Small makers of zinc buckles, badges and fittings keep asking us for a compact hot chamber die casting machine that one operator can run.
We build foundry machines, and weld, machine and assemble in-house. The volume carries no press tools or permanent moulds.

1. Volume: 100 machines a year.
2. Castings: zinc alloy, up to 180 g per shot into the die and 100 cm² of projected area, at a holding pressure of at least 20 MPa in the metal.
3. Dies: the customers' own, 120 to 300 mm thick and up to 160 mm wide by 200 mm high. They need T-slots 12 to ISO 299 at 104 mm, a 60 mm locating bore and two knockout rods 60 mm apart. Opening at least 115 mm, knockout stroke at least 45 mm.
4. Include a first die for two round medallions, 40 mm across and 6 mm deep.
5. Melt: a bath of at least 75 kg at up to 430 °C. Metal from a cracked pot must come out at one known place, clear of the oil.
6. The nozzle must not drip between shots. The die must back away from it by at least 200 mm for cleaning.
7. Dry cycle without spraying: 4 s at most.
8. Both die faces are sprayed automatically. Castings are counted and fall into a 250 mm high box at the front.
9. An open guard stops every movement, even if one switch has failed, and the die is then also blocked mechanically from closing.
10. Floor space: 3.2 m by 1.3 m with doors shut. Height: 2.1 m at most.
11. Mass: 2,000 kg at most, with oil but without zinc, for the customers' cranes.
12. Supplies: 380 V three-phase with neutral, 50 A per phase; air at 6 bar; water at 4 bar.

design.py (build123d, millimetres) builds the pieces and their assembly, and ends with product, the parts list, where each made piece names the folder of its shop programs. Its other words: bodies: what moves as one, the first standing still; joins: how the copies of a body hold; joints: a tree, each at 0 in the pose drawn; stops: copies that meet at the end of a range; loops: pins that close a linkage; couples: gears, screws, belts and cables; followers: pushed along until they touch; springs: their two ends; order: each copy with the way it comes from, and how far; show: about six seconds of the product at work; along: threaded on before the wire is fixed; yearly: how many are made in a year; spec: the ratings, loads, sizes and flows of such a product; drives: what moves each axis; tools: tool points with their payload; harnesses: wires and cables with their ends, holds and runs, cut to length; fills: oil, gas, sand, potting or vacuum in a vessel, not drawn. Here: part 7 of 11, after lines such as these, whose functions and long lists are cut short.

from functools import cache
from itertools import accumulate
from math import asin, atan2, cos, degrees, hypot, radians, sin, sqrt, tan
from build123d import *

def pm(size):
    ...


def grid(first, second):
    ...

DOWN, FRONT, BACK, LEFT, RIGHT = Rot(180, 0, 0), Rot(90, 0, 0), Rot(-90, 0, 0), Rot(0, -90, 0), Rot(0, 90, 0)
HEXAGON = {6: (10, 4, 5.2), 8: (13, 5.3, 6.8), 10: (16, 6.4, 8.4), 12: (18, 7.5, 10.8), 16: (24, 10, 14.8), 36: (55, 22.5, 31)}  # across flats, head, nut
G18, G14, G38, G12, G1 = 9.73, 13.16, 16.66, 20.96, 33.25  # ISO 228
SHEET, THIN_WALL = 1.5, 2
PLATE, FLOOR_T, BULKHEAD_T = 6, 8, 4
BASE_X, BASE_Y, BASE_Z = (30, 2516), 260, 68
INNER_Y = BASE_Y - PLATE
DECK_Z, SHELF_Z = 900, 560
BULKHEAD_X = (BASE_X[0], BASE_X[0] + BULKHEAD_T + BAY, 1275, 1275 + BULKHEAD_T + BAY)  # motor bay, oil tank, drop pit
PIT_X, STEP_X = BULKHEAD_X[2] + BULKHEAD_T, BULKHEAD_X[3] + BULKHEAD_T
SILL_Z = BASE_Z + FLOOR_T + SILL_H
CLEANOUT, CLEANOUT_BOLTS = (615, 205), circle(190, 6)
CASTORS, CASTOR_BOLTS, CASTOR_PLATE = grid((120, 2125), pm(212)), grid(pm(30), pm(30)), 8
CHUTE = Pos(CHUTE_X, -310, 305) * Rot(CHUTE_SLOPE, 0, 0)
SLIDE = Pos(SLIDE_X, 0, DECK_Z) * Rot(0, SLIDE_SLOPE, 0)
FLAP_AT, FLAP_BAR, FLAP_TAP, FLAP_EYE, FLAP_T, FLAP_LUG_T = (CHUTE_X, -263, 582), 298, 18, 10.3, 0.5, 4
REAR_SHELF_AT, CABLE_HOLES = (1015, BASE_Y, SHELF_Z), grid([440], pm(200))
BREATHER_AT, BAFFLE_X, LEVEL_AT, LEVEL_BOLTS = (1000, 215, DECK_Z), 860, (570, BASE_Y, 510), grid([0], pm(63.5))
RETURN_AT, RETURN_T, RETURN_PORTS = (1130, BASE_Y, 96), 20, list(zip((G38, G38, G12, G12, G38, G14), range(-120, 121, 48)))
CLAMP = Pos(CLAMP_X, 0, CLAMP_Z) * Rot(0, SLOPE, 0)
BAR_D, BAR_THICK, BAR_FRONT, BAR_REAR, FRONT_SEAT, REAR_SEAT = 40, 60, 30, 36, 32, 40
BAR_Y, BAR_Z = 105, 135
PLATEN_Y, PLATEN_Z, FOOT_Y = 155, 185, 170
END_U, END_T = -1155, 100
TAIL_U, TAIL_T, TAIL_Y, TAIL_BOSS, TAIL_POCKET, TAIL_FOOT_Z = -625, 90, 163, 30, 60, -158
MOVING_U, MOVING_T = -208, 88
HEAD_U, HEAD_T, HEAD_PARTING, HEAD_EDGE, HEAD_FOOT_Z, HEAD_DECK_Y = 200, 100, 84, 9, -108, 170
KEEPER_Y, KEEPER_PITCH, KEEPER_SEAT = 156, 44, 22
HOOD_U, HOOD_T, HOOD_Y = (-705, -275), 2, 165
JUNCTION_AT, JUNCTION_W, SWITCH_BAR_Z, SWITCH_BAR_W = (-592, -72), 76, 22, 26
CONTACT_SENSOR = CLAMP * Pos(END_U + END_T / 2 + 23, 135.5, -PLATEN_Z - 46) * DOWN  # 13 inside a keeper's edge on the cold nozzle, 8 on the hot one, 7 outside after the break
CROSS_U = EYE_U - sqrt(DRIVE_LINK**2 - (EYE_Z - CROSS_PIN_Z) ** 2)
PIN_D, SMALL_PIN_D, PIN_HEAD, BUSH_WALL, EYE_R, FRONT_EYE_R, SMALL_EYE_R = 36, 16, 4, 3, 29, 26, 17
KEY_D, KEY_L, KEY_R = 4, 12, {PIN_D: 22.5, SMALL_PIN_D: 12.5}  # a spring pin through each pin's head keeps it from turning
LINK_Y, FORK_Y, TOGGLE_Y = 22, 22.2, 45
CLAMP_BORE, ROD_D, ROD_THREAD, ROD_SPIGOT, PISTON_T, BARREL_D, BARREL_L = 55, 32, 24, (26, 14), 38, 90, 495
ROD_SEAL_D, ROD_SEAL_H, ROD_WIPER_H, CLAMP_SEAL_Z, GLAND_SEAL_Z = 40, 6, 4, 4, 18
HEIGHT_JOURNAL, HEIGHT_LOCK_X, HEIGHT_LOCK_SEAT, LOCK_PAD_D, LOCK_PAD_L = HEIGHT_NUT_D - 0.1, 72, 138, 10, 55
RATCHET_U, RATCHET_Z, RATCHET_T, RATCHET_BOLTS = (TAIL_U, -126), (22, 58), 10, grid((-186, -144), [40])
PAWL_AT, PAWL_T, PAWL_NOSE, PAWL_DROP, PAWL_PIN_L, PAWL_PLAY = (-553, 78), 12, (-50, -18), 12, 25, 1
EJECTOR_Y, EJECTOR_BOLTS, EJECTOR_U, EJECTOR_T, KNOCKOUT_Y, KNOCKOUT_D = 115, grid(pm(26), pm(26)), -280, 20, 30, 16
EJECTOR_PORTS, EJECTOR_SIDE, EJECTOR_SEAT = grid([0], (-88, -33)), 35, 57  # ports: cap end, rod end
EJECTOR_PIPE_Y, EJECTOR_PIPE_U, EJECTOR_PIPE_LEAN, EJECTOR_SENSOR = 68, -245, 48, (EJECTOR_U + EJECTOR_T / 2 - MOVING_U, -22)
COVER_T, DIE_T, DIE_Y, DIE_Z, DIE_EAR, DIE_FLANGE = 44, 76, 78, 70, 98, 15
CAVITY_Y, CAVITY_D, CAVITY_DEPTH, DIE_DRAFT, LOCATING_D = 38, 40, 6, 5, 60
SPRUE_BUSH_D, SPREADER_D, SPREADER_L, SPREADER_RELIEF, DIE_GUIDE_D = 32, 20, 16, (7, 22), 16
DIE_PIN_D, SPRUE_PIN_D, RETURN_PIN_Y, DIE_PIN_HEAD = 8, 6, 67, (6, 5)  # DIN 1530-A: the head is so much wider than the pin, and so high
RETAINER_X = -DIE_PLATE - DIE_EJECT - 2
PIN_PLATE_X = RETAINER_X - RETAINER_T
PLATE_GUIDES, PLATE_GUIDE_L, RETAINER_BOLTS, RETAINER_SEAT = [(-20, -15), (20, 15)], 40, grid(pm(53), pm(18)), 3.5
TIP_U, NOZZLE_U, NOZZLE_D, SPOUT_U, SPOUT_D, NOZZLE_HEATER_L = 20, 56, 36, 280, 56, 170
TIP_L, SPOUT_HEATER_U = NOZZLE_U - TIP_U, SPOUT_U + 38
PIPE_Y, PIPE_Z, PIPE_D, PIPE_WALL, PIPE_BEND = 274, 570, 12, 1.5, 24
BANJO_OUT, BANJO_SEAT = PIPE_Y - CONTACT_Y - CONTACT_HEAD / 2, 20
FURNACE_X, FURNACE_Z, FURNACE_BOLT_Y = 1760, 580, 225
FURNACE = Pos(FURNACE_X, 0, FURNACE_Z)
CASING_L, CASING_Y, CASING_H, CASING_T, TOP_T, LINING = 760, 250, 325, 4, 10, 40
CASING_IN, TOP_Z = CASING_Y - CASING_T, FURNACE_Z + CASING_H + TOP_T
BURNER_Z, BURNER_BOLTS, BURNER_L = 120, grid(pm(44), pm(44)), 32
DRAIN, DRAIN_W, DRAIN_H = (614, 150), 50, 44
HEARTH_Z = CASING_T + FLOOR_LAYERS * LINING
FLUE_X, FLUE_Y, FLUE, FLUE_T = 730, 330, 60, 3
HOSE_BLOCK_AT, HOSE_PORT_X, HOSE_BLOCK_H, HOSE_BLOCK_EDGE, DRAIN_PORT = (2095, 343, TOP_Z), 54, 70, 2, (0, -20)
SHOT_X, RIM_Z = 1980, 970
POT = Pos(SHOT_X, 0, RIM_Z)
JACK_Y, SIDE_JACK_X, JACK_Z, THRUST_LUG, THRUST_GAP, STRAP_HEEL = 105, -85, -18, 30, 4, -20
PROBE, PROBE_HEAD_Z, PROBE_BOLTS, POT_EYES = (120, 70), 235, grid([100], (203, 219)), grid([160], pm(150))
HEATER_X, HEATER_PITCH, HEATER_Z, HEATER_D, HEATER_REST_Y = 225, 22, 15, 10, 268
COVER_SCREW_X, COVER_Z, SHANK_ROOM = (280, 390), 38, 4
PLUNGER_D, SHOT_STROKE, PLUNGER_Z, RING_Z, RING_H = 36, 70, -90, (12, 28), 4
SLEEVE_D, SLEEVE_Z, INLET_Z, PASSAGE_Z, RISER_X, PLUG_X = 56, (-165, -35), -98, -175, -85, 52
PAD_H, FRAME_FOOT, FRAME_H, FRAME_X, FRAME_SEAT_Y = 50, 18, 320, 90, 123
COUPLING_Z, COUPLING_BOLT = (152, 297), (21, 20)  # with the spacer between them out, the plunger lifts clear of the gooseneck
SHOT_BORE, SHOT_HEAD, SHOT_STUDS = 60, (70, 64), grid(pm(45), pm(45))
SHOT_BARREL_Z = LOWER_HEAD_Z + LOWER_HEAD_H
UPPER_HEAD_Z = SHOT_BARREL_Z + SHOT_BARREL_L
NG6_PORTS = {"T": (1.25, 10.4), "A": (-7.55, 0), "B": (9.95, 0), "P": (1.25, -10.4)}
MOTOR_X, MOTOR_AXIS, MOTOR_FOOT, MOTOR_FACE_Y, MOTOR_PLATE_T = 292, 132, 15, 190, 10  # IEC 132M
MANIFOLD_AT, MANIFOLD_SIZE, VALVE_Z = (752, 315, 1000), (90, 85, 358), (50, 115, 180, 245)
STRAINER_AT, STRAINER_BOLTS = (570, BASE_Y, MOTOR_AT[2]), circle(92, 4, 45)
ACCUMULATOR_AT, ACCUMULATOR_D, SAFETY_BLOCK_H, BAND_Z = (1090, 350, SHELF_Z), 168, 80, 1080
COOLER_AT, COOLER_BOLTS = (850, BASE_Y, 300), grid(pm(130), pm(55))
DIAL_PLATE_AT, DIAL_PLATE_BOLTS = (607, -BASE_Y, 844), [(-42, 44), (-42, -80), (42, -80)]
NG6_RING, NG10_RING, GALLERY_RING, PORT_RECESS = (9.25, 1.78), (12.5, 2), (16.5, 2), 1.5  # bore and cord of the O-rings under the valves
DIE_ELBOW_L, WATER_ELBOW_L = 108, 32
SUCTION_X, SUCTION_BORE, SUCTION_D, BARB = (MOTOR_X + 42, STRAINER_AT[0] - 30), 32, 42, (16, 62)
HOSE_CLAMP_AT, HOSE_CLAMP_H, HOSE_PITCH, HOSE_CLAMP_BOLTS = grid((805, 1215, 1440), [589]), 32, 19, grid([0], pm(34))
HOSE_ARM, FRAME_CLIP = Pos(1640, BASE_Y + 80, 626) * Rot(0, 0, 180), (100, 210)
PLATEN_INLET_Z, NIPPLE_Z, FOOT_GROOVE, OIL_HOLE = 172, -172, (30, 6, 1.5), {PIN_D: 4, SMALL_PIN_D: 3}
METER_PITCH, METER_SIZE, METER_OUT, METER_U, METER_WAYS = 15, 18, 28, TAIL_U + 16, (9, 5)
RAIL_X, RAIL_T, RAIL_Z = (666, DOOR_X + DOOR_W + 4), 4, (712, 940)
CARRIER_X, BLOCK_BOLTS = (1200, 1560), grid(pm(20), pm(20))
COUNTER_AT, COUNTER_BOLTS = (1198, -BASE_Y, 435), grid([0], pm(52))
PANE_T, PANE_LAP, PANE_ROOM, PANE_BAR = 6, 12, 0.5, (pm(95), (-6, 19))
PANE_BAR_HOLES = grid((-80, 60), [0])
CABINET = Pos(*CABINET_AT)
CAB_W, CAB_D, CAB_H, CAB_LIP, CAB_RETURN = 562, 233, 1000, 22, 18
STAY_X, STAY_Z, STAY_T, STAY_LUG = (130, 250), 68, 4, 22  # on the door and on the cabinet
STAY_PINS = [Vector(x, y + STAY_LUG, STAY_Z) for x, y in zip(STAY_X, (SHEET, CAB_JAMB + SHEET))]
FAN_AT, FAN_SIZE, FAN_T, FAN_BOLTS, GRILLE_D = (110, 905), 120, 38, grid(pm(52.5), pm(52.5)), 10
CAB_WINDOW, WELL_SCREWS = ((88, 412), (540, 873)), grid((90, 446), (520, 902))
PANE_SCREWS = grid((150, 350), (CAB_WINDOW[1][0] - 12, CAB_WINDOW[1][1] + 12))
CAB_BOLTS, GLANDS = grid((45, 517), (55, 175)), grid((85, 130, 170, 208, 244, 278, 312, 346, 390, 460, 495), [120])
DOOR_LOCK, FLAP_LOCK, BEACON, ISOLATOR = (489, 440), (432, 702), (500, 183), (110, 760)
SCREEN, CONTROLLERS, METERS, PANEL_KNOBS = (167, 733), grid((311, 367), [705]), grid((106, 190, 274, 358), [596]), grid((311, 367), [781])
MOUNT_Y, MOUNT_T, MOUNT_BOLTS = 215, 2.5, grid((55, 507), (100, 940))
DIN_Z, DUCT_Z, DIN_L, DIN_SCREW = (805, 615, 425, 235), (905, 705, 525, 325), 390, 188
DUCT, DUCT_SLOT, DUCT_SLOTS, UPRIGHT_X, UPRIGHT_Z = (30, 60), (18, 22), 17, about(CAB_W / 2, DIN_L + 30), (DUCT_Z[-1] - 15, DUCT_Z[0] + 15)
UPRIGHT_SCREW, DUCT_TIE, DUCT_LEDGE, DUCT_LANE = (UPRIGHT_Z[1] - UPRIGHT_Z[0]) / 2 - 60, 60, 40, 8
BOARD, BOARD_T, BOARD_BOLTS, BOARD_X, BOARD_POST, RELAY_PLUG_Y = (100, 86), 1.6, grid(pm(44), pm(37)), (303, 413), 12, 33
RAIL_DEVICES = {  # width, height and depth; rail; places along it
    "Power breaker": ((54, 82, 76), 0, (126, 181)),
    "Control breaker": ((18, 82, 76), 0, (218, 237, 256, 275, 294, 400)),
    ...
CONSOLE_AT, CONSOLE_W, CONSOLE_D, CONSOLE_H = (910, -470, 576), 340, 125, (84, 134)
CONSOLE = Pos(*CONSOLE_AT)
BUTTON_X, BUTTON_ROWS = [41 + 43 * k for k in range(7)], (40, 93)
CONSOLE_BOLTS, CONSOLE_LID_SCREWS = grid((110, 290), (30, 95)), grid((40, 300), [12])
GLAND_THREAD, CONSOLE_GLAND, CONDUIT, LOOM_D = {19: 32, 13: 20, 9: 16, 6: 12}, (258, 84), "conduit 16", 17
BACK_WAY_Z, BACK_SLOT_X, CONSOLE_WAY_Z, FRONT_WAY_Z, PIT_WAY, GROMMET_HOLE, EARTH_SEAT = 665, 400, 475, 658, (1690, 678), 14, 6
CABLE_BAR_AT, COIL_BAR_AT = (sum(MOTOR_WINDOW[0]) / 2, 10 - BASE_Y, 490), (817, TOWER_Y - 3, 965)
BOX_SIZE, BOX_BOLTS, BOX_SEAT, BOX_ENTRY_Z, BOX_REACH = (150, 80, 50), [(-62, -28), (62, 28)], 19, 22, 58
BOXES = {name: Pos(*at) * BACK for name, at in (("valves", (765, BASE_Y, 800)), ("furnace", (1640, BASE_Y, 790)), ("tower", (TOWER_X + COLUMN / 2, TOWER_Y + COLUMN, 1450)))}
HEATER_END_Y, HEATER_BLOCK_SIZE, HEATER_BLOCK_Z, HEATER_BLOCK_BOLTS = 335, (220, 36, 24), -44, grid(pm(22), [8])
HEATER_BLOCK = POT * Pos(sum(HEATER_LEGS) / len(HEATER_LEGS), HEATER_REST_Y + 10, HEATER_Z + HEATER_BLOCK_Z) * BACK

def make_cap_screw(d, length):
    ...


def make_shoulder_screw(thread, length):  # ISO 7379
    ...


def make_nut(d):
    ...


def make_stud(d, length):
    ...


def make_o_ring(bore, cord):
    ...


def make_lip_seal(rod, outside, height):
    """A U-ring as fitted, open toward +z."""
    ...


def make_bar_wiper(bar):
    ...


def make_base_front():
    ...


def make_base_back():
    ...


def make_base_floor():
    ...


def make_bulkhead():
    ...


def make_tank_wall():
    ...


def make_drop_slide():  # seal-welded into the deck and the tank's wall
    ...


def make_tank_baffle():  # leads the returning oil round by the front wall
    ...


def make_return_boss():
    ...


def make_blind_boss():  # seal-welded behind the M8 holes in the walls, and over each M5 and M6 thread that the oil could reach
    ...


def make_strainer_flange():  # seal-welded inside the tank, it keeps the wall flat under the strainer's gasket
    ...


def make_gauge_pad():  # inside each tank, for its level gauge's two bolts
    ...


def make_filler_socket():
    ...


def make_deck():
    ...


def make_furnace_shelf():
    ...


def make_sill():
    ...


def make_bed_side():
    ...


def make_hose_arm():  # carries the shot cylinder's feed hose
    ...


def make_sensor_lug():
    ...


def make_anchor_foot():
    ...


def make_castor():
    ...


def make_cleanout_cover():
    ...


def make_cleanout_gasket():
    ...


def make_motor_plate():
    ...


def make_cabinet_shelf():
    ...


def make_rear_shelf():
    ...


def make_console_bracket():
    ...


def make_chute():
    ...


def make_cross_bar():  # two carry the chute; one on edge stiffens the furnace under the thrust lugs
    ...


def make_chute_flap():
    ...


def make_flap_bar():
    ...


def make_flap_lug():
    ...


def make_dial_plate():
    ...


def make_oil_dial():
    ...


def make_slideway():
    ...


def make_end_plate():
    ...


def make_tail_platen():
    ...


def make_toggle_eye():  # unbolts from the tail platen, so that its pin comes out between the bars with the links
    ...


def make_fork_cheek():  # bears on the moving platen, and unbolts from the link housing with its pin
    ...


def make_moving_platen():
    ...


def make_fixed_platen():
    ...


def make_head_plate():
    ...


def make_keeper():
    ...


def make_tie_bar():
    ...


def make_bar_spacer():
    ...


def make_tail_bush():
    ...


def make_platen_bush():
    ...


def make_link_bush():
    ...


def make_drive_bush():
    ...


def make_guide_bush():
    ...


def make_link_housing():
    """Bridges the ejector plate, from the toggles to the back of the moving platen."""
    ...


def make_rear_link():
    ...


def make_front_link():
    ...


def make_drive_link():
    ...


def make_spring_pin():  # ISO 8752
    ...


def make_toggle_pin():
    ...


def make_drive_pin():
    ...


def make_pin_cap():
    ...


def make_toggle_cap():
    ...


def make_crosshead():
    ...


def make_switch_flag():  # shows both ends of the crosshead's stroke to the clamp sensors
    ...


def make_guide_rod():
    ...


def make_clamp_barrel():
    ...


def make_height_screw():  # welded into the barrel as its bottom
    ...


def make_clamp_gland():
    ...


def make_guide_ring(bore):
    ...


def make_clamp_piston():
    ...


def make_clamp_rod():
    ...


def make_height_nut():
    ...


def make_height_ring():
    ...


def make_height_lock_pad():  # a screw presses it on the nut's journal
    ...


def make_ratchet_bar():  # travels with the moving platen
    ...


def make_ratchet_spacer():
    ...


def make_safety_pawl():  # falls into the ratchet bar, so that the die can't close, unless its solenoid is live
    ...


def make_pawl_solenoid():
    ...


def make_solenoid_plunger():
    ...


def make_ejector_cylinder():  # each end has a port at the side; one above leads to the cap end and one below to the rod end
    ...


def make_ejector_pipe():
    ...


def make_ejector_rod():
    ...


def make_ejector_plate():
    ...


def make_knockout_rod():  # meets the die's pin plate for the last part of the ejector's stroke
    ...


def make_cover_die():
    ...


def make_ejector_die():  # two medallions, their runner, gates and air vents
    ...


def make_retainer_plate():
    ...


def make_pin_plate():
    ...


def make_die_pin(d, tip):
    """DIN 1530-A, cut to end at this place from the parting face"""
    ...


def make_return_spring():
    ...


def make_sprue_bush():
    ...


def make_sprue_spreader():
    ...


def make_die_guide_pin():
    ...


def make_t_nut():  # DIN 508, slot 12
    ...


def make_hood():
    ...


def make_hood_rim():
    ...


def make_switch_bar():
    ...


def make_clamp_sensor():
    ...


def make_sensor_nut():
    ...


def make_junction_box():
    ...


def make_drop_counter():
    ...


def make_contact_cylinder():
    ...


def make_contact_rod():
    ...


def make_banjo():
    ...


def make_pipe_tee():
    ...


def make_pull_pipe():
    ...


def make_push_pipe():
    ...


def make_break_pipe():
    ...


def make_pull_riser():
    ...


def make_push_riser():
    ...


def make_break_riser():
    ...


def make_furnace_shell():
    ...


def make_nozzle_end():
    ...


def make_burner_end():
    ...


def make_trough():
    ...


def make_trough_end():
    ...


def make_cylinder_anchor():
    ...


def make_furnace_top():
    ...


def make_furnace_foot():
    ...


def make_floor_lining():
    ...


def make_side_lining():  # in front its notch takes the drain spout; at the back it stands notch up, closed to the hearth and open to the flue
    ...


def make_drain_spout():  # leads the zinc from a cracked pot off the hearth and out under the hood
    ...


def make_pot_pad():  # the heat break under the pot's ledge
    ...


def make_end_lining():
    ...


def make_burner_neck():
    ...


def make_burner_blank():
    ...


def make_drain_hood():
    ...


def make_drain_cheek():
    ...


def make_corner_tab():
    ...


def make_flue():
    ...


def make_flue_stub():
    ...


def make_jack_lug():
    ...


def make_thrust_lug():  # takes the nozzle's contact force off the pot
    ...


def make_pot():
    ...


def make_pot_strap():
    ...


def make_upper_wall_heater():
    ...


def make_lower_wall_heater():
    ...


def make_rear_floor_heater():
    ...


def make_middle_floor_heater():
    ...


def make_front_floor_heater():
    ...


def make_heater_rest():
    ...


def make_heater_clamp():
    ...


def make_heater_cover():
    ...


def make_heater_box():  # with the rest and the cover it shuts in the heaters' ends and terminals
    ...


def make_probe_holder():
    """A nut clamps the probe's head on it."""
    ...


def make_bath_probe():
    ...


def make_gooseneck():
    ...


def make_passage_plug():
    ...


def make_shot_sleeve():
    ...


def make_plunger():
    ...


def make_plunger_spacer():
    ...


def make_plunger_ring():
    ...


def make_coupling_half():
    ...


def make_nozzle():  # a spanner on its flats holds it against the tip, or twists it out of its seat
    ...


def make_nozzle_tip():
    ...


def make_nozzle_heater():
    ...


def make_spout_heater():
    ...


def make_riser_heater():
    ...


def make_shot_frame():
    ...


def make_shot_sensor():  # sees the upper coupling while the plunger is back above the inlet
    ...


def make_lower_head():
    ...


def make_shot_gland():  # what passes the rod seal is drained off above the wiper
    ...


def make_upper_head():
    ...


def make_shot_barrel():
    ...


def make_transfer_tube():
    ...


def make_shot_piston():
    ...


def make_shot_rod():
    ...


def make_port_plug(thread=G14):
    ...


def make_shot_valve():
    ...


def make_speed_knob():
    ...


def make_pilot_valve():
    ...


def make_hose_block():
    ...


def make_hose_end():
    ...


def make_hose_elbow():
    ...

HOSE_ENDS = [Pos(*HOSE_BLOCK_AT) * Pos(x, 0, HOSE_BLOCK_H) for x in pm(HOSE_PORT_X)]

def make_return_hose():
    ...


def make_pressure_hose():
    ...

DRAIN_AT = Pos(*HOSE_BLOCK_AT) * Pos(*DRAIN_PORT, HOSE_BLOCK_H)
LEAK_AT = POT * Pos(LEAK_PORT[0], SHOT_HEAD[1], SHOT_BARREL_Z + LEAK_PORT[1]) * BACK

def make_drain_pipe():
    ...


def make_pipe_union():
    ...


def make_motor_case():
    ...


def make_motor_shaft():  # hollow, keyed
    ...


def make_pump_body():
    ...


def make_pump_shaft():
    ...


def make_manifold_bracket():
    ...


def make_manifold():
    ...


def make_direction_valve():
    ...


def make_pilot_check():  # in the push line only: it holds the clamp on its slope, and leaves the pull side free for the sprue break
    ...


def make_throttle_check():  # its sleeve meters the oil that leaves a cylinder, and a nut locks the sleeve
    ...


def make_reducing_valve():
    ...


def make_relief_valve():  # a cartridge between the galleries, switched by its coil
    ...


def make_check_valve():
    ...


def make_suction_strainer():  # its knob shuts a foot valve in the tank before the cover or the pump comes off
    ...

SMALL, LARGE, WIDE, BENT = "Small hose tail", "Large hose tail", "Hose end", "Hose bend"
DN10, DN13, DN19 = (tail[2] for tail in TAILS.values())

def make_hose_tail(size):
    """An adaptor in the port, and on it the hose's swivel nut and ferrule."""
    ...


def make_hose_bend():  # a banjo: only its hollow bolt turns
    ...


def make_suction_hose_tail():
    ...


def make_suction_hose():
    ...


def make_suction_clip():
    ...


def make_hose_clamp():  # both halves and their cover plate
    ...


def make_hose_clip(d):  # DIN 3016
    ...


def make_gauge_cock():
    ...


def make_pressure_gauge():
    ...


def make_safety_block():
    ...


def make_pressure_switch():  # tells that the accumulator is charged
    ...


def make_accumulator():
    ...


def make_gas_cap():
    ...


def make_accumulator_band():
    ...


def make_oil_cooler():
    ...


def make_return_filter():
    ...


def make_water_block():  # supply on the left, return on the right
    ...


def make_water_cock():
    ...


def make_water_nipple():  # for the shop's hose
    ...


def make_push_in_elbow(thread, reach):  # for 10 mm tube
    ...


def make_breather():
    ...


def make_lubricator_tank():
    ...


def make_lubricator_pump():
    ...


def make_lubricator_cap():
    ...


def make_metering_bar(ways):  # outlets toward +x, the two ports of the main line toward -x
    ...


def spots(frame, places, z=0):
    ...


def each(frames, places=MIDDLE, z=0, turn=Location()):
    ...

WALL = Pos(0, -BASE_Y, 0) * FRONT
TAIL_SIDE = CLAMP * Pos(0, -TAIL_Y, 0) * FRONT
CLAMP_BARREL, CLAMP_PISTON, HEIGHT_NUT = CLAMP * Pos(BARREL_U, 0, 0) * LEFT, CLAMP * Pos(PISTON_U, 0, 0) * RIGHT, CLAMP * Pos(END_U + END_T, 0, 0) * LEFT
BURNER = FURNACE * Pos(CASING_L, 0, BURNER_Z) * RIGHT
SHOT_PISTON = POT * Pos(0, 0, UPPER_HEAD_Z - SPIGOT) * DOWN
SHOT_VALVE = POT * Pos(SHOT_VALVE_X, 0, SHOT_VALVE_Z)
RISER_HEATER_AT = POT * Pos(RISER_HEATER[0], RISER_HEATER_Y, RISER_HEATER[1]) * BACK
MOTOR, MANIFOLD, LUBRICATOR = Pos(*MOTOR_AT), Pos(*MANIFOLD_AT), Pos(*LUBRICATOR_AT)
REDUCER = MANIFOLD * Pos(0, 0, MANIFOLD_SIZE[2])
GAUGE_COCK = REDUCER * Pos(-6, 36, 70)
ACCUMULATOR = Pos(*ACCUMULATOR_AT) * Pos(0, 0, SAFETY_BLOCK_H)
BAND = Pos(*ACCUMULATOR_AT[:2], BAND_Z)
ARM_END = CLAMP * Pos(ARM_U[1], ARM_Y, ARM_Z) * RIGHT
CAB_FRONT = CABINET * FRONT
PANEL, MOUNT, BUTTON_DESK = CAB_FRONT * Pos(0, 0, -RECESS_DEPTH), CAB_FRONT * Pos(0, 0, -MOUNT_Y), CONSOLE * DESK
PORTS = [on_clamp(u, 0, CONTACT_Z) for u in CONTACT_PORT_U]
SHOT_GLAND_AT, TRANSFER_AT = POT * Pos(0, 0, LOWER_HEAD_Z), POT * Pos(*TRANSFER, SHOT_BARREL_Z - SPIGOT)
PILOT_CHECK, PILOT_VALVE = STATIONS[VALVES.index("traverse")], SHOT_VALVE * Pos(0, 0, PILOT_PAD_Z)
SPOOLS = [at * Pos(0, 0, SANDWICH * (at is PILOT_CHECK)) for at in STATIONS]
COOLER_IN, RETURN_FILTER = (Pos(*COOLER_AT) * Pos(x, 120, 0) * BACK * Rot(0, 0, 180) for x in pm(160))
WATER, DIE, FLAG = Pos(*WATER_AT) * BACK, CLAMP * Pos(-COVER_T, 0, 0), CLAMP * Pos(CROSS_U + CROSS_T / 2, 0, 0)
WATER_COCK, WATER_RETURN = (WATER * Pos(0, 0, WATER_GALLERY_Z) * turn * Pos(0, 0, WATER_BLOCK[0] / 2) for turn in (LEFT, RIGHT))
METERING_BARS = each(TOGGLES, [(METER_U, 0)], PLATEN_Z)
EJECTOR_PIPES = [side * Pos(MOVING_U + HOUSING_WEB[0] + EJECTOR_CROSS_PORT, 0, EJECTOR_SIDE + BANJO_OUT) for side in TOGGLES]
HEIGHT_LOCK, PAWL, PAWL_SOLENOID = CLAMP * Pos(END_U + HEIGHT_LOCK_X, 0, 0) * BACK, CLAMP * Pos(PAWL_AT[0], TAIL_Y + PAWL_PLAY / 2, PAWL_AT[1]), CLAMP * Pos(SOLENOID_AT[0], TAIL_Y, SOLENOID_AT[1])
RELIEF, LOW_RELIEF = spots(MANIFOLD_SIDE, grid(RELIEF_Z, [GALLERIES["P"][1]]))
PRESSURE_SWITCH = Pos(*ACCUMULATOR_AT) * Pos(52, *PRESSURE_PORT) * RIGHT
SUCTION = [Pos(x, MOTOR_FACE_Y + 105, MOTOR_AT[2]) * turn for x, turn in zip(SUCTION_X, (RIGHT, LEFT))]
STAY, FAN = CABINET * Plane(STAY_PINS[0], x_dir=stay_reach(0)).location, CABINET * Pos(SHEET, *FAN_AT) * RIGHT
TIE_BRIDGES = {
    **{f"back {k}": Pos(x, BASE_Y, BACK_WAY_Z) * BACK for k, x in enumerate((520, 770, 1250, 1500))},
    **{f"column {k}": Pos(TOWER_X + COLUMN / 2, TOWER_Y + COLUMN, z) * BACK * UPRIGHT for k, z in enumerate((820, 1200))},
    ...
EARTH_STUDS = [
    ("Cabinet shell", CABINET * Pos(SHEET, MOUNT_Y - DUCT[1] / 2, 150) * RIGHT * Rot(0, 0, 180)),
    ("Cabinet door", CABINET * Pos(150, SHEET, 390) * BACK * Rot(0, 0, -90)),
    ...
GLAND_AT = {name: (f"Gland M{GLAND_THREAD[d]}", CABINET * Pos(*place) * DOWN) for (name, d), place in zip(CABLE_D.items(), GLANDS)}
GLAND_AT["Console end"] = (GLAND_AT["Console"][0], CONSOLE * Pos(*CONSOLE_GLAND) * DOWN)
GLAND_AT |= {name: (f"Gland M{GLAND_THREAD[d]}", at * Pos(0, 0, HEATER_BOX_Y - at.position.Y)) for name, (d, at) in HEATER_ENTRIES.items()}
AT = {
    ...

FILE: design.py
    "Instrument screw": each([PANEL], WELL_SCREWS, -SHEET, DOWN),
    "Pane screw": spots(CAB_FRONT, PANE_SCREWS),
    "Cam screw": each([CAB_FRONT], (DOOR_LOCK, FLAP_LOCK), -CAB_RETURN - 3, DOWN),
    "Cabinet screw": spots(CABINET, CAB_BOLTS, SHEET),
    "Stay lug": [CABINET * Pos(STAY_PINS[0]) * Pos(0, 0, -STAY_T) * Rot(0, 180, 0), CABINET * Pos(STAY_PINS[1])],
    "Stay pin": [CABINET * Pos(pin) for pin in STAY_PINS],
    "Fan screw": each([FAN], FAN_BOLTS, -SHEET, DOWN),
    "Cable bar": [Pos(*CABLE_BAR_AT), Pos(*COIL_BAR_AT) * FRONT],
    **{f"Gland M{thread}": [at for piece, at in GLAND_AT.values() if piece == f"Gland M{thread}"] for thread in GLAND_THREAD.values()},
    "Grommet": [Pos(PIT_WAY[0], y, PIT_WAY[1]) * turn for y, turn in zip(pm(BASE_Y - PLATE / 2), (FRONT, BACK))],
    "Tie bridge": list(TIE_BRIDGES.values()),
    "Earth stud": [at for _, at in EARTH_STUDS],

    "Terminal box": list(BOXES.values()),
    "Box screw": each(BOXES.values(), BOX_BOLTS, BOX_SEAT),
    "Heater block screw": spots(HEATER_BLOCK, HEATER_BLOCK_BOLTS, HEATER_BLOCK_SIZE[2]),
    "Plate spacer": each([MOUNT], MOUNT_BOLTS, -MOUNT_T, DOWN),
    "Mounting screw": spots(MOUNT, MOUNT_BOLTS),
    "DIN rail": spots(MOUNT, grid([CAB_W / 2], DIN_Z)),
    "Wire duct": spots(MOUNT, grid([CAB_W / 2], DUCT_Z)),
    "Upright duct": [MOUNT * Pos(x, sum(UPRIGHT_Z) / 2) * Rot(0, 0, turn) for x, turn in zip(UPRIGHT_X, pm(90))],
    "Relay board": spots(MOUNT, grid(BOARD_X, [DIN_Z[1]]), BOARD_POST),
    **{name: spots(MOUNT, grid(places, [DIN_Z[rail]])) for name, (_, rail, places) in RAIL_DEVICES.items()},
    "Heat controller": spots(PANEL, CONTROLLERS),
    "Panel meter": spots(PANEL, METERS),
    "Green button": spots(BUTTON_DESK, grid(BUTTON_X[4:], BUTTON_ROWS[:1]) + grid([*BUTTON_X[:2], BUTTON_X[5]], BUTTON_ROWS[1:])),
    "Red button": spots(BUTTON_DESK, [(BUTTON_X[6], BUTTON_ROWS[1])]),
    "Emergency stop": spots(BUTTON_DESK, [(BUTTON_X[0], BUTTON_ROWS[0])]),
    "Selector": spots(BUTTON_DESK, grid(BUTTON_X[1:4], BUTTON_ROWS[:1]) + grid(BUTTON_X[2:5], BUTTON_ROWS[1:])) + spots(PANEL, PANEL_KNOBS),
    "Console screw": each([CONSOLE], CONSOLE_BOLTS, -4, DOWN) + each([CONSOLE * FRONT], CONSOLE_LID_SCREWS, -CONSOLE_D, DOWN),
}
AT["Castor screw"] = each(AT["Castor"], CASTOR_BOLTS, -CASTOR_PLATE, DOWN)
AT["Gauge bolt"] = each(AT["Level gauge"], LEVEL_BOLTS, 44)
AT["Spring pin"] = [at * Pos(0, KEY_R[d], TOGGLE_Y + PIN_HEAD - KEY_L) for name, d in (("Toggle pin", PIN_D), ("Drive pin", SMALL_PIN_D)) for at in AT[name]]
AT["Keeper screw"] = each(AT["Keeper"], grid(pm(KEEPER_PITCH / 2), [0]), -KEEPER_SEAT, DOWN)
AT["Sensor nut"] = each(AT["Clamp sensor"][:2] + AT["Clamp sensor"][3:], z=-PLATE, turn=DOWN)
AT["Banjo"] += [at * Pos(0, side * EJECTOR_Y, -BANJO_OUT) * Rot(0, 0, 90 - side * EJECTOR_PIPE_LEAN) for at in EJECTOR_PIPES for side in pm(1)]
AT["Hose clip 28"] += [HOSE_ARM]
AT["Hose end"] += HOSE_ENDS
AT["Cable clip screw"] = each(AT["Cable clip"], z=THIN_WALL)
AT["Hose clamp screw"], AT["Hose clip screw"] = each(AT["Hose clamp"], HOSE_CLAMP_BOLTS, HOSE_CLAMP_H), each(AT["Hose clip 28"] + AT["Hose clip 17"], z=THIN_WALL)
AT["Duct lid"], AT["Upright lid"] = (each(AT[name], z=DUCT[1]) for name in ("Wire duct", "Upright duct"))
AT["Link bush"] = each(AT["Toggle pin"], z=-LINK_Y)
AT["Drive bush"] = each(AT["Drive pin"], z=-LINK_Y)
AT["Toggle cap"] = each(AT["Toggle pin"], z=-TOGGLE_Y, turn=DOWN)
AT["Pin cap"] = each(AT["Drive pin"], z=-TOGGLE_Y, turn=DOWN) + [ARM_END]
AT["Pin screw"] = each(AT["Toggle cap"] + AT["Pin cap"][:-1], z=4)
AT["Ejector cylinder screw"] = each(AT["Ejector cylinder"], EJECTOR_BOLTS, -EJECTOR_SEAT, DOWN)
AT["Die screw"] = each(AT["T-nut"], z=12 + DIE_FLANGE)
AT["Furnace bolt"] = each(AT["Furnace foot"], grid([0], pm(FURNACE_BOLT_Y)), -PLATE, DOWN)
AT["Strap screw"] = each(AT["Pot strap"], z=12)
AT["Heel bolt"] = each(AT["Pot strap"], [(0, STRAP_HEEL)], TOP_Z - RIM_Z + HEXAGON[12][1], DOWN)
AT["Coupling screw"] = [half * Pos(COUPLING_BOLT[0], 10, z) * BACK for half in AT["Coupling half"] for z in pm(COUPLING_BOLT[1])]
AT["Valve seal"] = each([*SPOOLS, PILOT_CHECK, PILOT_VALVE], NG6_PORTS.values(), PORT_RECESS / 2)
AT["Oil elbow"] = [
    *[pin * Pos(0, 0, TOGGLE_Y + PIN_HEAD) * Rot(0, 0, turn) for pin, turn in zip(AT["Toggle pin"] + AT["Drive pin"], [135, 150, 150] * 2 + [135, 45] * 2)],
    *each([CLAMP], grid([TAIL_U + TAIL_T / 2], pm(BAR_Y)), PLATEN_Z),
    *[CLAMP * Pos(MOVING_U, y, PLATEN_INLET_Z) * LEFT * Rot(0, 0, turn) for y, turn in zip(pm(BAR_Y), pm(-90))],
]
AT["Door block screw"] = each([at * BACK for at in AT["Door block"]], BLOCK_BOLTS, 17)
AT["Door pane screw"], AT["Guard pane screw"] = (each(bars, PANE_BAR_HOLES, 2 * PANE_T) for bars in (AT["Pane bar"][:4], AT["Pane bar"][4:]))
AT["Pane bar"] += each(AT["Pane bar"], z=PANE_T, turn=Rot(0, 0, 180))
AT["Hinge leaf"] = AT["Hinge fixed"]
AT |= {f"Gland nut M{thread}": each(AT[f"Gland M{thread}"], z=-SHEET, turn=DOWN) for thread in GLAND_THREAD.values()}
AT["Gland nut M20"] += [POT * Pos(*PROBE, PROBE_HEAD_Z - THIN_WALL) * DOWN]
AT["Panel screw"] = each(AT["DIN rail"] + AT["Wire duct"], grid(pm(DIN_SCREW), [0]), 1) + each(AT["Upright duct"], grid(pm(UPRIGHT_SCREW), [0]), 1)
AT["Board post"], AT["Board screw"] = (each(AT["Relay board"], BOARD_BOLTS, z) for z in (-BOARD_POST, BOARD_T))
AT["Contact block"] = each(AT["Green button"] + AT["Red button"] + AT["Emergency stop"] + AT["Selector"], z=-SHEET)

# Standard parts with several uses: the copies are numbered through, use by use
USES = {
    "Cap screw M4x30": ["Door switch screw", "Solenoid screw"],
    "Cap screw M5x25": ["Metering screw", "Box screw"],
    "Cap screw M5x45": ["Door block screw", "Heater block screw", "Pilot valve screw", "Direction valve screw"],
    "Cap screw M6x10": ["Band screw", "Lubricator screw", "Cabinet screw", "Mounting screw", "Hose clip screw", "Cable clip screw", "Retainer screw",
                        "Dial plate screw", "Hood screw", "Cam screw", "Magnet screw"],
    "Cap screw M6x25": ["Switch bar screw", "Valve box screw", "Height ring screw", "Coupling screw", "Air cylinder screw"],
    "Cap screw M6x50": ["Shot valve screw", "Water block screw", "Heater cover screw", "Hose clamp screw", "Reducer screw"],
    "Cap screw M8x25": ["Slideway screw", "Post foot screw", "Cleanout screw", "Strainer screw", "Post screw", "Manifold screw", "Safety block screw", "Arm screw", "Back wall screw", "Rail screw",
                        "Cheek screw"],
    "Cap screw M8x70": ["Ejector cylinder screw", "Hose block screw"],
    "Cap screw M10x35": ["Die screw", "Keeper screw", "Pump screw"],
    "Cap screw M12x25": ["Ejector plate screw", "Side jack screw"],
    "Cap screw M12x50": ["Barrel screw", "Height lock screw", "Ratchet screw", "End jack screw", "Eye screw"],
    "Cap screw M12x90": ["Frame screw", "Housing screw"],
    "Bolt M10x25": ["Motor bolt", "Furnace bolt"],
    "Bolt M12x80": ["Strap screw", "Heel bolt"],
    "Button screw M4x8": ["Panel screw", "Board screw", "Door key screw", "Notice screw"],
    "Button screw M5x10": ["Fitting screw", "Flag screw", "Probe holder screw", "Heater box screw", "Junction screw", "Lid screw", "Door pane screw", "Guard pane screw"],
    "Button screw M8x16": ["Pin screw", "Arm end screw", "Door rod screw", "Handle screw", "Castor screw", "Burner screw"],
    "Set screw M6x10": ["Anchor screw", "Rod screw", "Spray head plug"],
    "Set screw M10x12": ["Bar set screw", "Sleeve screw"],
    "Nut M12": ["Jack nut", "Stud nut", "Height lock nut", "Stem nut"],
    "Tapping screw": ["Guard switch screw", "Instrument screw", "Console screw", "Fan screw", "Guard key screw", "Pane screw"],
    "Shoulder screw M8": ["Chain pivot", "Stay pin", "Flap pivot"],
    "Dowel pin": ["Anchor pin", "Frame dowel"],
    "Large port seal": ["Transfer seal", "Gallery seal"],
}
AT |= {piece: [at for use in uses for at in AT[use]] for piece, uses in USES.items()}

if __name__ == "__main__":
    assembly = Compound(children=[
        # Base
        Pos(0, 0, BASE_Z) * make_base_floor(),  # Base floor-1
        Pos(0, -BASE_Y, 0) * make_base_front(),  # Base front-1
        Pos(0, INNER_Y, 0) * make_base_back(),  # Base back-1
        *[at * make_bulkhead() for at in AT["Bulkhead"]],  # Bulkhead
        Pos(BULKHEAD_X[2], 0, BASE_Z + FLOOR_T) * make_tank_wall(),  # Tank wall-1
        Pos(BAFFLE_X, 0, BASE_Z + FLOOR_T) * make_tank_baffle(),  # Tank baffle-1
        Pos(*RETURN_AT) * BACK * make_return_boss(),  # Return boss-1
        *[at * make_blind_boss() for at in AT["Blind boss"]],  # Blind boss
        Pos(*STRAINER_AT) * FRONT * Pos(0, 0, PLATE) * make_strainer_flange(),  # Strainer flange-1
        *[at * make_gauge_pad() for at in AT["Gauge pad"]],  # Gauge pad
        Pos(*BREATHER_AT) * make_filler_socket(),  # Filler socket-1
        *[at * make_sill() for at in AT["Sill"]],  # Sill
        Pos(0, 0, DECK_Z) * make_deck(),  # Deck-1
        SLIDE * make_drop_slide(),  # Drop slide-1
        Pos(STEP_X, 0, SHELF_Z) * make_furnace_shelf(),  # Furnace shelf-1
        *[at * make_bed_side() for at in AT["Bed side"]],  # Bed side
        CONTACT_SENSOR * make_sensor_lug(),  # Sensor lug-1
        HOSE_ARM * make_hose_arm(),  # Hose arm-1
        *[at * make_anchor_foot() for at in AT["Anchor foot"]],  # Anchor foot
        Pos(MOTOR_X, 0, SILL_Z) * make_motor_plate(),  # Motor plate-1
        CABINET * make_cabinet_shelf(),  # Cabinet shelf-1
        Pos(*REAR_SHELF_AT) * make_rear_shelf(),  # Rear shelf-1
        CONSOLE * make_console_bracket(),  # Console bracket-1
        *[at * make_cross_bar() for at in AT["Cross bar"]],  # Cross bar
        CHUTE * make_chute(),  # Chute-1
        *[at * make_flap_lug() for at in AT["Flap lug"]],  # Flap lug
        Pos(*FLAP_AT) * make_flap_bar(),  # Flap bar-1
        Pos(*FLAP_AT) * make_chute_flap(),  # Chute flap-1
        *[at * make_castor() for at in AT["Castor"]],  # Castor
        WALL * Pos(*CLEANOUT) * make_cleanout_gasket(),  # Cleanout gasket-1
        WALL * Pos(*CLEANOUT, 2) * make_cleanout_cover(),  # Cleanout cover-1
        Pos(*DIAL_PLATE_AT) * FRONT * make_dial_plate(),  # Dial plate-1
        Pos(*DIAL_PLATE_AT) * FRONT * Pos(0, 0, RAIL_T) * make_oil_dial(),  # Oil dial-1
        *[at * make_breather() for at in AT["Breather"]],  # Breather
        Pos(*COUNTER_AT) * FRONT * make_drop_counter(),  # Drop counter-1
        *[at * make_slideway() for at in AT["Slideway"]],  # Slideway
        # Clamp
        CLAMP * Pos(END_U, 0, 0) * make_end_plate(),  # End plate-1
        CLAMP * Pos(TAIL_U, 0, 0) * make_tail_platen(),  # Tail platen-1
        CLAMP * Pos(MOVING_U, 0, 0) * make_link_housing(),  # Link housing-1
        *[at * make_toggle_eye() for at in AT["Toggle eye"]],  # Toggle eye
        *[at * make_fork_cheek() for at in AT["Fork cheek"]],  # Fork cheek
        CLAMP * Pos(MOVING_U, 0, 0) * make_moving_platen(),  # Moving platen-1
        CLAMP * make_fixed_platen(),  # Fixed platen-1
        CLAMP * Pos(HEAD_U, 0, 0) * make_head_plate(),  # Head plate-1
        *[at * make_tie_bar() for at in AT["Tie bar"]],  # Tie bar
        *[at * make_bar_spacer() for at in AT["Bar spacer"]],  # Bar spacer
        *[at * make_nut(36) for at in AT["End nut"]],  # End nut
        *[at * make_tail_bush() for at in AT["Tail bush"]],  # Tail bush
        *[at * make_platen_bush() for at in AT["Platen bush"]],  # Platen bush
        *[at * make_bar_wiper(BAR_THICK) for at in AT["Tail wiper"]],  # Tail wiper
        *[at * make_bar_wiper(BAR_D) for at in AT["Platen wiper"]],  # Platen wiper
        *[at * make_keeper() for at in AT["Keeper"]],  # Keeper
        *[at * make_rear_link() for at in AT["Rear link"]],  # Rear link
        *[at * make_front_link() for at in AT["Front link"]],  # Front link
        *[at * make_drive_link() for at in AT["Drive link"]],  # Drive link
        *[at * make_link_bush() for at in AT["Link bush"]],  # Link bush
        *[at * make_drive_bush() for at in AT["Drive bush"]],  # Drive bush
        *[at * make_toggle_pin() for at in AT["Toggle pin"]],  # Toggle pin
        *[at * make_drive_pin() for at in AT["Drive pin"]],  # Drive pin
        *[at * make_spring_pin() for at in AT["Spring pin"]],  # Spring pin
        *[at * make_toggle_cap() for at in AT["Toggle cap"]],  # Toggle cap
        *[at * make_pin_cap() for at in AT["Pin cap"]],  # Pin cap
        CLAMP * Pos(CROSS_U, 0, 0) * make_crosshead(),  # Crosshead-1
        *[at * make_guide_bush() for at in AT["Guide bush"]],  # Guide bush
        *[at * make_guide_rod() for at in AT["Guide rod"]],  # Guide rod
        FLAG * make_switch_flag(),  # Switch flag-1
        CLAMP_BARREL * make_clamp_barrel(),  # Clamp barrel-1
        CLAMP_BARREL * make_height_screw(),  # Height screw-1
        CLAMP_BARREL * make_clamp_gland(),  # Clamp gland-1
        CLAMP_PISTON * make_clamp_piston(),  # Clamp piston-1
        CLAMP_PISTON * make_clamp_rod(),  # Clamp rod-1
        *[at * make_o_ring(22.4, 2) for at in AT["Spigot seal"]],  # Spigot seal
        *[at * make_guide_ring(CLAMP_BORE) for at in AT["Clamp guide ring"]],  # Clamp guide ring
        *[at * make_lip_seal(ROD_D, ROD_SEAL_D, ROD_SEAL_H) for at in AT["Rod seal"]],  # Rod seal
        *[at * make_lip_seal(ROD_D, ROD_SEAL_D, ROD_WIPER_H) for at in AT["Rod wiper"]],  # Rod wiper
        HEIGHT_NUT * make_height_nut(),  # Height nut-1
        HEIGHT_NUT * Pos(0, 0, END_T + 0.2) * make_height_ring(),  # Height ring-1
        HEIGHT_LOCK * Pos(0, 0, HEIGHT_JOURNAL / 2) * make_height_lock_pad(),  # Height lock pad-1
        CLAMP * Pos(0, PLATEN_Y, 0) * make_ratchet_spacer(),  # Ratchet spacer-1
        CLAMP * Pos(0, PLATEN_Y + RATCHET_T, 0) * make_ratchet_bar(),  # Ratchet bar-1
        PAWL * make_safety_pawl(),  # Safety pawl-1
        *[at * make_shoulder_screw(12, PAWL_PIN_L) for at in AT["Pawl pin"]],  # Pawl pin
        PAWL_SOLENOID * make_pawl_solenoid(),  # Pawl solenoid-1
        PAWL_SOLENOID * make_solenoid_plunger(),  # Solenoid plunger-1
        *[at * make_ejector_cylinder() for at in AT["Ejector cylinder"]],  # Ejector cylinder
        *[at * make_ejector_rod() for at in AT["Ejector rod"]],  # Ejector rod
        *[at * make_ejector_pipe() for at in AT["Ejector pipe"]],  # Ejector pipe
        *[at * make_port_plug(G38) for at in AT["Blanking plug"]],  # Blanking plug
        CLAMP * Pos(EJECTOR_U, 0, 0) * make_ejector_plate(),  # Ejector plate-1
        *[at * make_knockout_rod() for at in AT["Knockout rod"]],  # Knockout rod
        DIE * make_cover_die(),  # Cover die-1
        DIE * make_ejector_die(),  # Ejector die-1
        CLAMP * RIGHT * make_sprue_bush(),  # Sprue bush-1
        DIE * RIGHT * make_sprue_spreader(),  # Sprue spreader-1
        DIE * Pos(RETAINER_X, 0, 0) * make_retainer_plate(),  # Retainer plate-1
        DIE * Pos(PIN_PLATE_X, 0, 0) * make_pin_plate(),  # Pin plate-1
        *[at * make_die_pin(DIE_PIN_D, -CAVITY_DEPTH) for at in AT["Ejector pin"]],  # Ejector pin
        *[at * make_die_pin(DIE_PIN_D, 0) for at in AT["Return pin"]],  # Return pin
        DIE * Pos(PIN_PLATE_X, 0, 0) * RIGHT * make_die_pin(SPRUE_PIN_D, SPREADER_L),  # Sprue pin-1
        *[at * make_return_spring() for at in AT["Return spring"]],  # Return spring
        *[at * make_shoulder_screw(6, PLATE_GUIDE_L) for at in AT["Plate guide"]],  # Plate guide
        *[at * make_port_plug(G18) for at in AT["Die plug"]],  # Die plug
        *[at * make_push_in_elbow(G18, DIE_ELBOW_L) for at in AT["Die connector"]],  # Die connector
        *[at * make_die_guide_pin() for at in AT["Die guide pin"]],  # Die guide pin
        *[at * make_t_nut() for at in AT["T-nut"]],  # T-nut
        CLAMP * Pos(HOOD_U[0], 0, 0) * make_hood(),  # Hood-1
        CLAMP * Pos(HOOD_U[1], 0, 0) * make_hood_rim(),  # Hood rim-1
        CLAMP * Pos(TAIL_U, -TAIL_Y, SWITCH_BAR_Z) * make_switch_bar(),  # Switch bar-1
        *[at * make_clamp_sensor() for at in AT["Clamp sensor"]],  # Clamp sensor
        *[at * make_sensor_nut() for at in AT["Sensor nut"]],  # Sensor nut
        TAIL_SIDE * Pos(*JUNCTION_AT) * make_junction_box(),  # Junction box-1
        *[at * make_contact_cylinder() for at in AT["Contact cylinder"]],  # Contact cylinder
        *[at * make_contact_rod() for at in AT["Contact rod"]],  # Contact rod
        *[at * make_nut(16) for at in AT["Contact nut"]],  # Contact nut
        *[at * make_banjo() for at in AT["Banjo"]],  # Banjo
        *[at * make_pipe_tee() for at in AT["Pipe tee"]],  # Pipe tee
        Pos(PORTS[0].X, 0, PIPE_Z) * make_pull_pipe(),  # Pull pipe-1
        Pos(PORTS[1].X, 0, PIPE_Z) * make_push_pipe(),  # Push pipe-1
        Pos(PORTS[2].X, 0, PIPE_Z) * make_break_pipe(),  # Break pipe-1
        AT["Pipe tee"][0] * Pos(0, 0, 12) * make_pull_riser(),  # Pull riser-1
        AT["Pipe tee"][1] * Pos(0, 0, 12) * make_push_riser(),  # Push riser-1
        AT["Pipe tee"][2] * Pos(0, 0, 12) * make_break_riser(),  # Break riser-1
        # Furnace
        FURNACE * make_furnace_shell(),  # Furnace shell-1
        FURNACE * make_nozzle_end(),  # Nozzle end-1
        FURNACE * Pos(CASING_L, 0, 0) * make_burner_end(),  # Burner end-1
        *[at * make_trough() for at in AT["Trough"]],  # Trough
        *[at * make_trough_end() for at in AT["Trough end"]],  # Trough end
        *[at * make_cylinder_anchor() for at in AT["Cylinder anchor"]],  # Cylinder anchor
        FURNACE * Pos(0, 0, CASING_H) * make_furnace_top(),  # Furnace top-1
        *[at * make_furnace_foot() for at in AT["Furnace foot"]],  # Furnace foot
        *[at * make_floor_lining() for at in AT["Floor lining"]],  # Floor lining
        *[at * make_side_lining() for at in AT["Side lining"]],  # Side lining
        *[at * make_end_lining() for at in AT["End lining"]],  # End lining
        BURNER * make_burner_neck(),  # Burner neck-1
        BURNER * Pos(0, 0, BURNER_L) * make_burner_blank(),  # Burner blank-1
        FURNACE * Pos(DRAIN[0], -CASING_Y, DRAIN[1]) * make_drain_hood(),  # Drain hood-1
        FURNACE * Pos(DRAIN[0], 0, HEARTH_Z) * make_drain_spout(),  # Drain spout-1
        *[at * make_drain_cheek() for at in AT["Drain cheek"]],  # Drain cheek
        *[at * make_corner_tab() for at in AT["Corner tab"]],  # Corner tab
        FURNACE * Pos(FLUE_X, FLUE_Y, CASING_H - FLUE / 2) * make_flue_stub(),  # Flue stub-1
        FURNACE * Pos(FLUE_X, FLUE_Y, CASING_H - FLUE / 2) * make_flue(),  # Flue-1
        *[at * make_jack_lug() for at in AT["Jack lug"]],  # Jack lug
        *[at * make_thrust_lug() for at in AT["Thrust lug"]],  # Thrust lug
        FURNACE * Pos(0, 0, CASING_H + TOP_T) * make_pot_pad(),  # Pot pad-1
        POT * make_pot(),  # Pot-1
        *[at * make_pot_strap() for at in AT["Pot strap"]],  # Pot strap
        POT * make_upper_wall_heater(),  # Upper wall heater-1
        POT * make_lower_wall_heater(),  # Lower wall heater-1
        POT * make_rear_floor_heater(),  # Rear floor heater-1
        POT * make_middle_floor_heater(),  # Middle floor heater-1
        POT * make_front_floor_heater(),  # Front floor heater-1
        POT * Pos(0, HEATER_REST_Y, HEATER_Z) * make_heater_rest(),  # Heater rest-1
        POT * Pos(0, HEATER_REST_Y, HEATER_Z) * make_heater_clamp(),  # Heater clamp-1
        POT * Pos(0, 0, COVER_Z) * make_heater_cover(),  # Heater cover-1
        POT * make_heater_box(),  # Heater box-1
        POT * make_probe_holder(),  # Probe holder-1
        *[at * make_hose_clip(6) for at in AT["Cable clip"]],  # Cable clip
        POT * Pos(*PROBE) * make_bath_probe(),  # Bath probe-1
        # Shot unit
        POT * make_gooseneck(),  # Gooseneck-1
        *[at * make_passage_plug() for at in AT["Passage plug"]],  # Passage plug
        POT * Pos(0, 0, SLEEVE_Z[0]) * make_shot_sleeve(),  # Shot sleeve-1
        POT * Pos(0, 0, PLUNGER_Z) * make_plunger(),  # Plunger-1
        *[at * make_plunger_ring() for at in AT["Plunger ring"]],  # Plunger ring
        POT * Pos(0, 0, COUPLING_Z[0]) * make_plunger_spacer(),  # Plunger spacer-1
        *[at * make_coupling_half() for at in AT["Coupling half"]],  # Coupling half
        CLAMP * Pos(NOZZLE_U, 0, 0) * RIGHT * make_nozzle(),  # Nozzle-1
        CLAMP * Pos(TIP_U, 0, 0) * RIGHT * make_nozzle_tip(),  # Nozzle tip-1
        CLAMP * Pos(NOZZLE_U + 10, 0, 0) * RIGHT * make_nozzle_heater(),  # Nozzle heater-1
        CLAMP * Pos(SPOUT_HEATER_U, 0, 0) * RIGHT * make_spout_heater(),  # Spout heater-1
        RISER_HEATER_AT * make_riser_heater(),  # Riser heater-1
        POT * Pos(0, 0, PAD_H) * make_shot_frame(),  # Shot frame-1
        *[at * make_shot_sensor() for at in AT["Shot sensor"]],  # Shot sensor
        POT * Pos(0, 0, SHOT_BARREL_Z) * make_lower_head(),  # Lower head-1
        POT * Pos(0, 0, SHOT_BARREL_Z) * make_shot_barrel(),  # Shot barrel-1
        POT * Pos(0, 0, UPPER_HEAD_Z) * make_upper_head(),  # Upper head-1

        TRANSFER_AT * make_transfer_tube(),  # Transfer tube-1
        SHOT_GLAND_AT * make_shot_gland(),  # Shot gland-1
        *[at * make_o_ring(46.5, 2) for at in AT["Cartridge seal"]],  # Cartridge seal
        SHOT_PISTON * make_shot_piston(),  # Shot piston-1
        SHOT_PISTON * make_shot_rod(),  # Shot rod-1
        *[at * make_guide_ring(SHOT_BORE) for at in AT["Shot guide ring"]],  # Shot guide ring
        *[at * make_stud(12, 260) for at in AT["Shot stud"]],  # Shot stud
        *[at * make_port_plug() for at in AT["Port plug"]],  # Port plug
        SHOT_VALVE * make_shot_valve(),  # Shot valve-1
        *[at * make_speed_knob() for at in AT["Speed knob"]],  # Speed knob
        PILOT_VALVE * make_pilot_valve(),  # Pilot valve-1
        Pos(*HOSE_BLOCK_AT) * make_hose_block(),  # Hose block-1
        *[at * make_hose_end() for at in AT["Hose end"]],  # Hose end
        *[at * make_hose_elbow() for at in AT["Hose elbow"]],  # Hose elbow
        HOSE_ENDS[0] * make_return_hose(),  # Return hose-1
        HOSE_ENDS[1] * make_pressure_hose(),  # Pressure hose-1
        DRAIN_AT * make_drain_pipe(),  # Drain pipe-1
        LEAK_AT * make_pipe_union(),  # Pipe union-1
        # Power pack
        MOTOR * make_motor_case(),  # Motor case-1
        MOTOR * make_motor_shaft(),  # Motor shaft-1
        MOTOR * make_pump_body(),  # Pump body-1
        MOTOR * make_pump_shaft(),  # Pump shaft-1
        *[at * make_check_valve() for at in AT["Check valve"]],  # Check valve
        Pos(*STRAINER_AT) * BACK * make_suction_strainer(),  # Suction strainer-1
        MANIFOLD * Pos(0, MANIFOLD_SIZE[1], 0) * make_manifold_bracket(),  # Manifold bracket-1
        MANIFOLD * make_manifold(),  # Manifold-1
        *[at * make_direction_valve() for at in AT["Direction valve"]],  # Direction valve
        *[at * make_direction_valve() for at in AT["Float valve"]],  # Float valve
        *[at * make_throttle_check() for at in AT["Throttle check"]],  # Throttle check
        PILOT_CHECK * make_pilot_check(),  # Pilot check-1
        *[at * make_cap_screw(5, 90) for at in AT["Stack screw"]],  # Stack screw
        *[at * make_o_ring(*NG6_RING) for at in AT["Valve seal"]],  # Valve seal
        RELIEF * make_relief_valve(),  # Relief valve-1
        LOW_RELIEF * make_relief_valve(),  # Low-pressure valve-1
        REDUCER * make_reducing_valve(),  # Reducing valve-1
        GAUGE_COCK * make_gauge_cock(),  # Gauge cock-1
        GAUGE_COCK * Pos(0, 0, 58) * make_pressure_gauge(),  # Pressure gauge-1
        Pos(*ACCUMULATOR_AT) * make_safety_block(),  # Safety block-1
        PRESSURE_SWITCH * make_pressure_switch(),  # Pressure switch-1
        ACCUMULATOR * make_accumulator(),  # Accumulator-1
        ACCUMULATOR * Pos(0, 0, 770) * make_gas_cap(),  # Gas cap-1
        BAND * make_accumulator_band(),  # Accumulator band-1
        Pos(*COOLER_AT) * make_oil_cooler(),  # Oil cooler-1
        RETURN_FILTER * make_return_filter(),  # Return filter-1
        WATER * make_water_block(),  # Water block-1
        WATER_COCK * make_water_cock(),  # Water cock-1
        *[at * make_water_nipple() for at in AT["Water nipple"]],  # Water nipple
        *[at * make_push_in_elbow(G14, WATER_ELBOW_L) for at in AT["Water connector"]],  # Water connector
        *[at * make_hose_tail(SMALL) for at in AT["Small hose tail"]],  # Small hose tail
        *[at * make_hose_tail(LARGE) for at in AT["Large hose tail"]],  # Large hose tail
        *[at * make_suction_hose_tail() for at in AT["Suction hose tail"]],  # Suction hose tail
        SUCTION[0] * Pos(0, 0, BARB[0]) * make_suction_hose(),  # Suction hose-1
        *[at * make_suction_clip() for at in AT["Suction clip"]],  # Suction clip
        *[at * make_hose_clamp() for at in AT["Hose clamp"]],  # Hose clamp
        *[at * make_hose_clip(DN10) for at in AT["Hose clip 17"]],  # Hose clip 17
        *[at * make_hose_clip(DN19) for at in AT["Hose clip 28"]],  # Hose clip 28
        *[at * make_hose_bend() for at in AT["Hose bend"]],  # Hose bend
        LUBRICATOR * make_lubricator_pump(),  # Lubricator pump-1
        LUBRICATOR * make_lubricator_tank(),  # Lubricator tank-1
        LUBRICATOR * Pos(56, -82, 10) * make_lubricator_cap(),  # Lubricator cap-1
        METERING_BARS[0] * make_metering_bar(METER_WAYS[0]),  # Upper metering bar-1
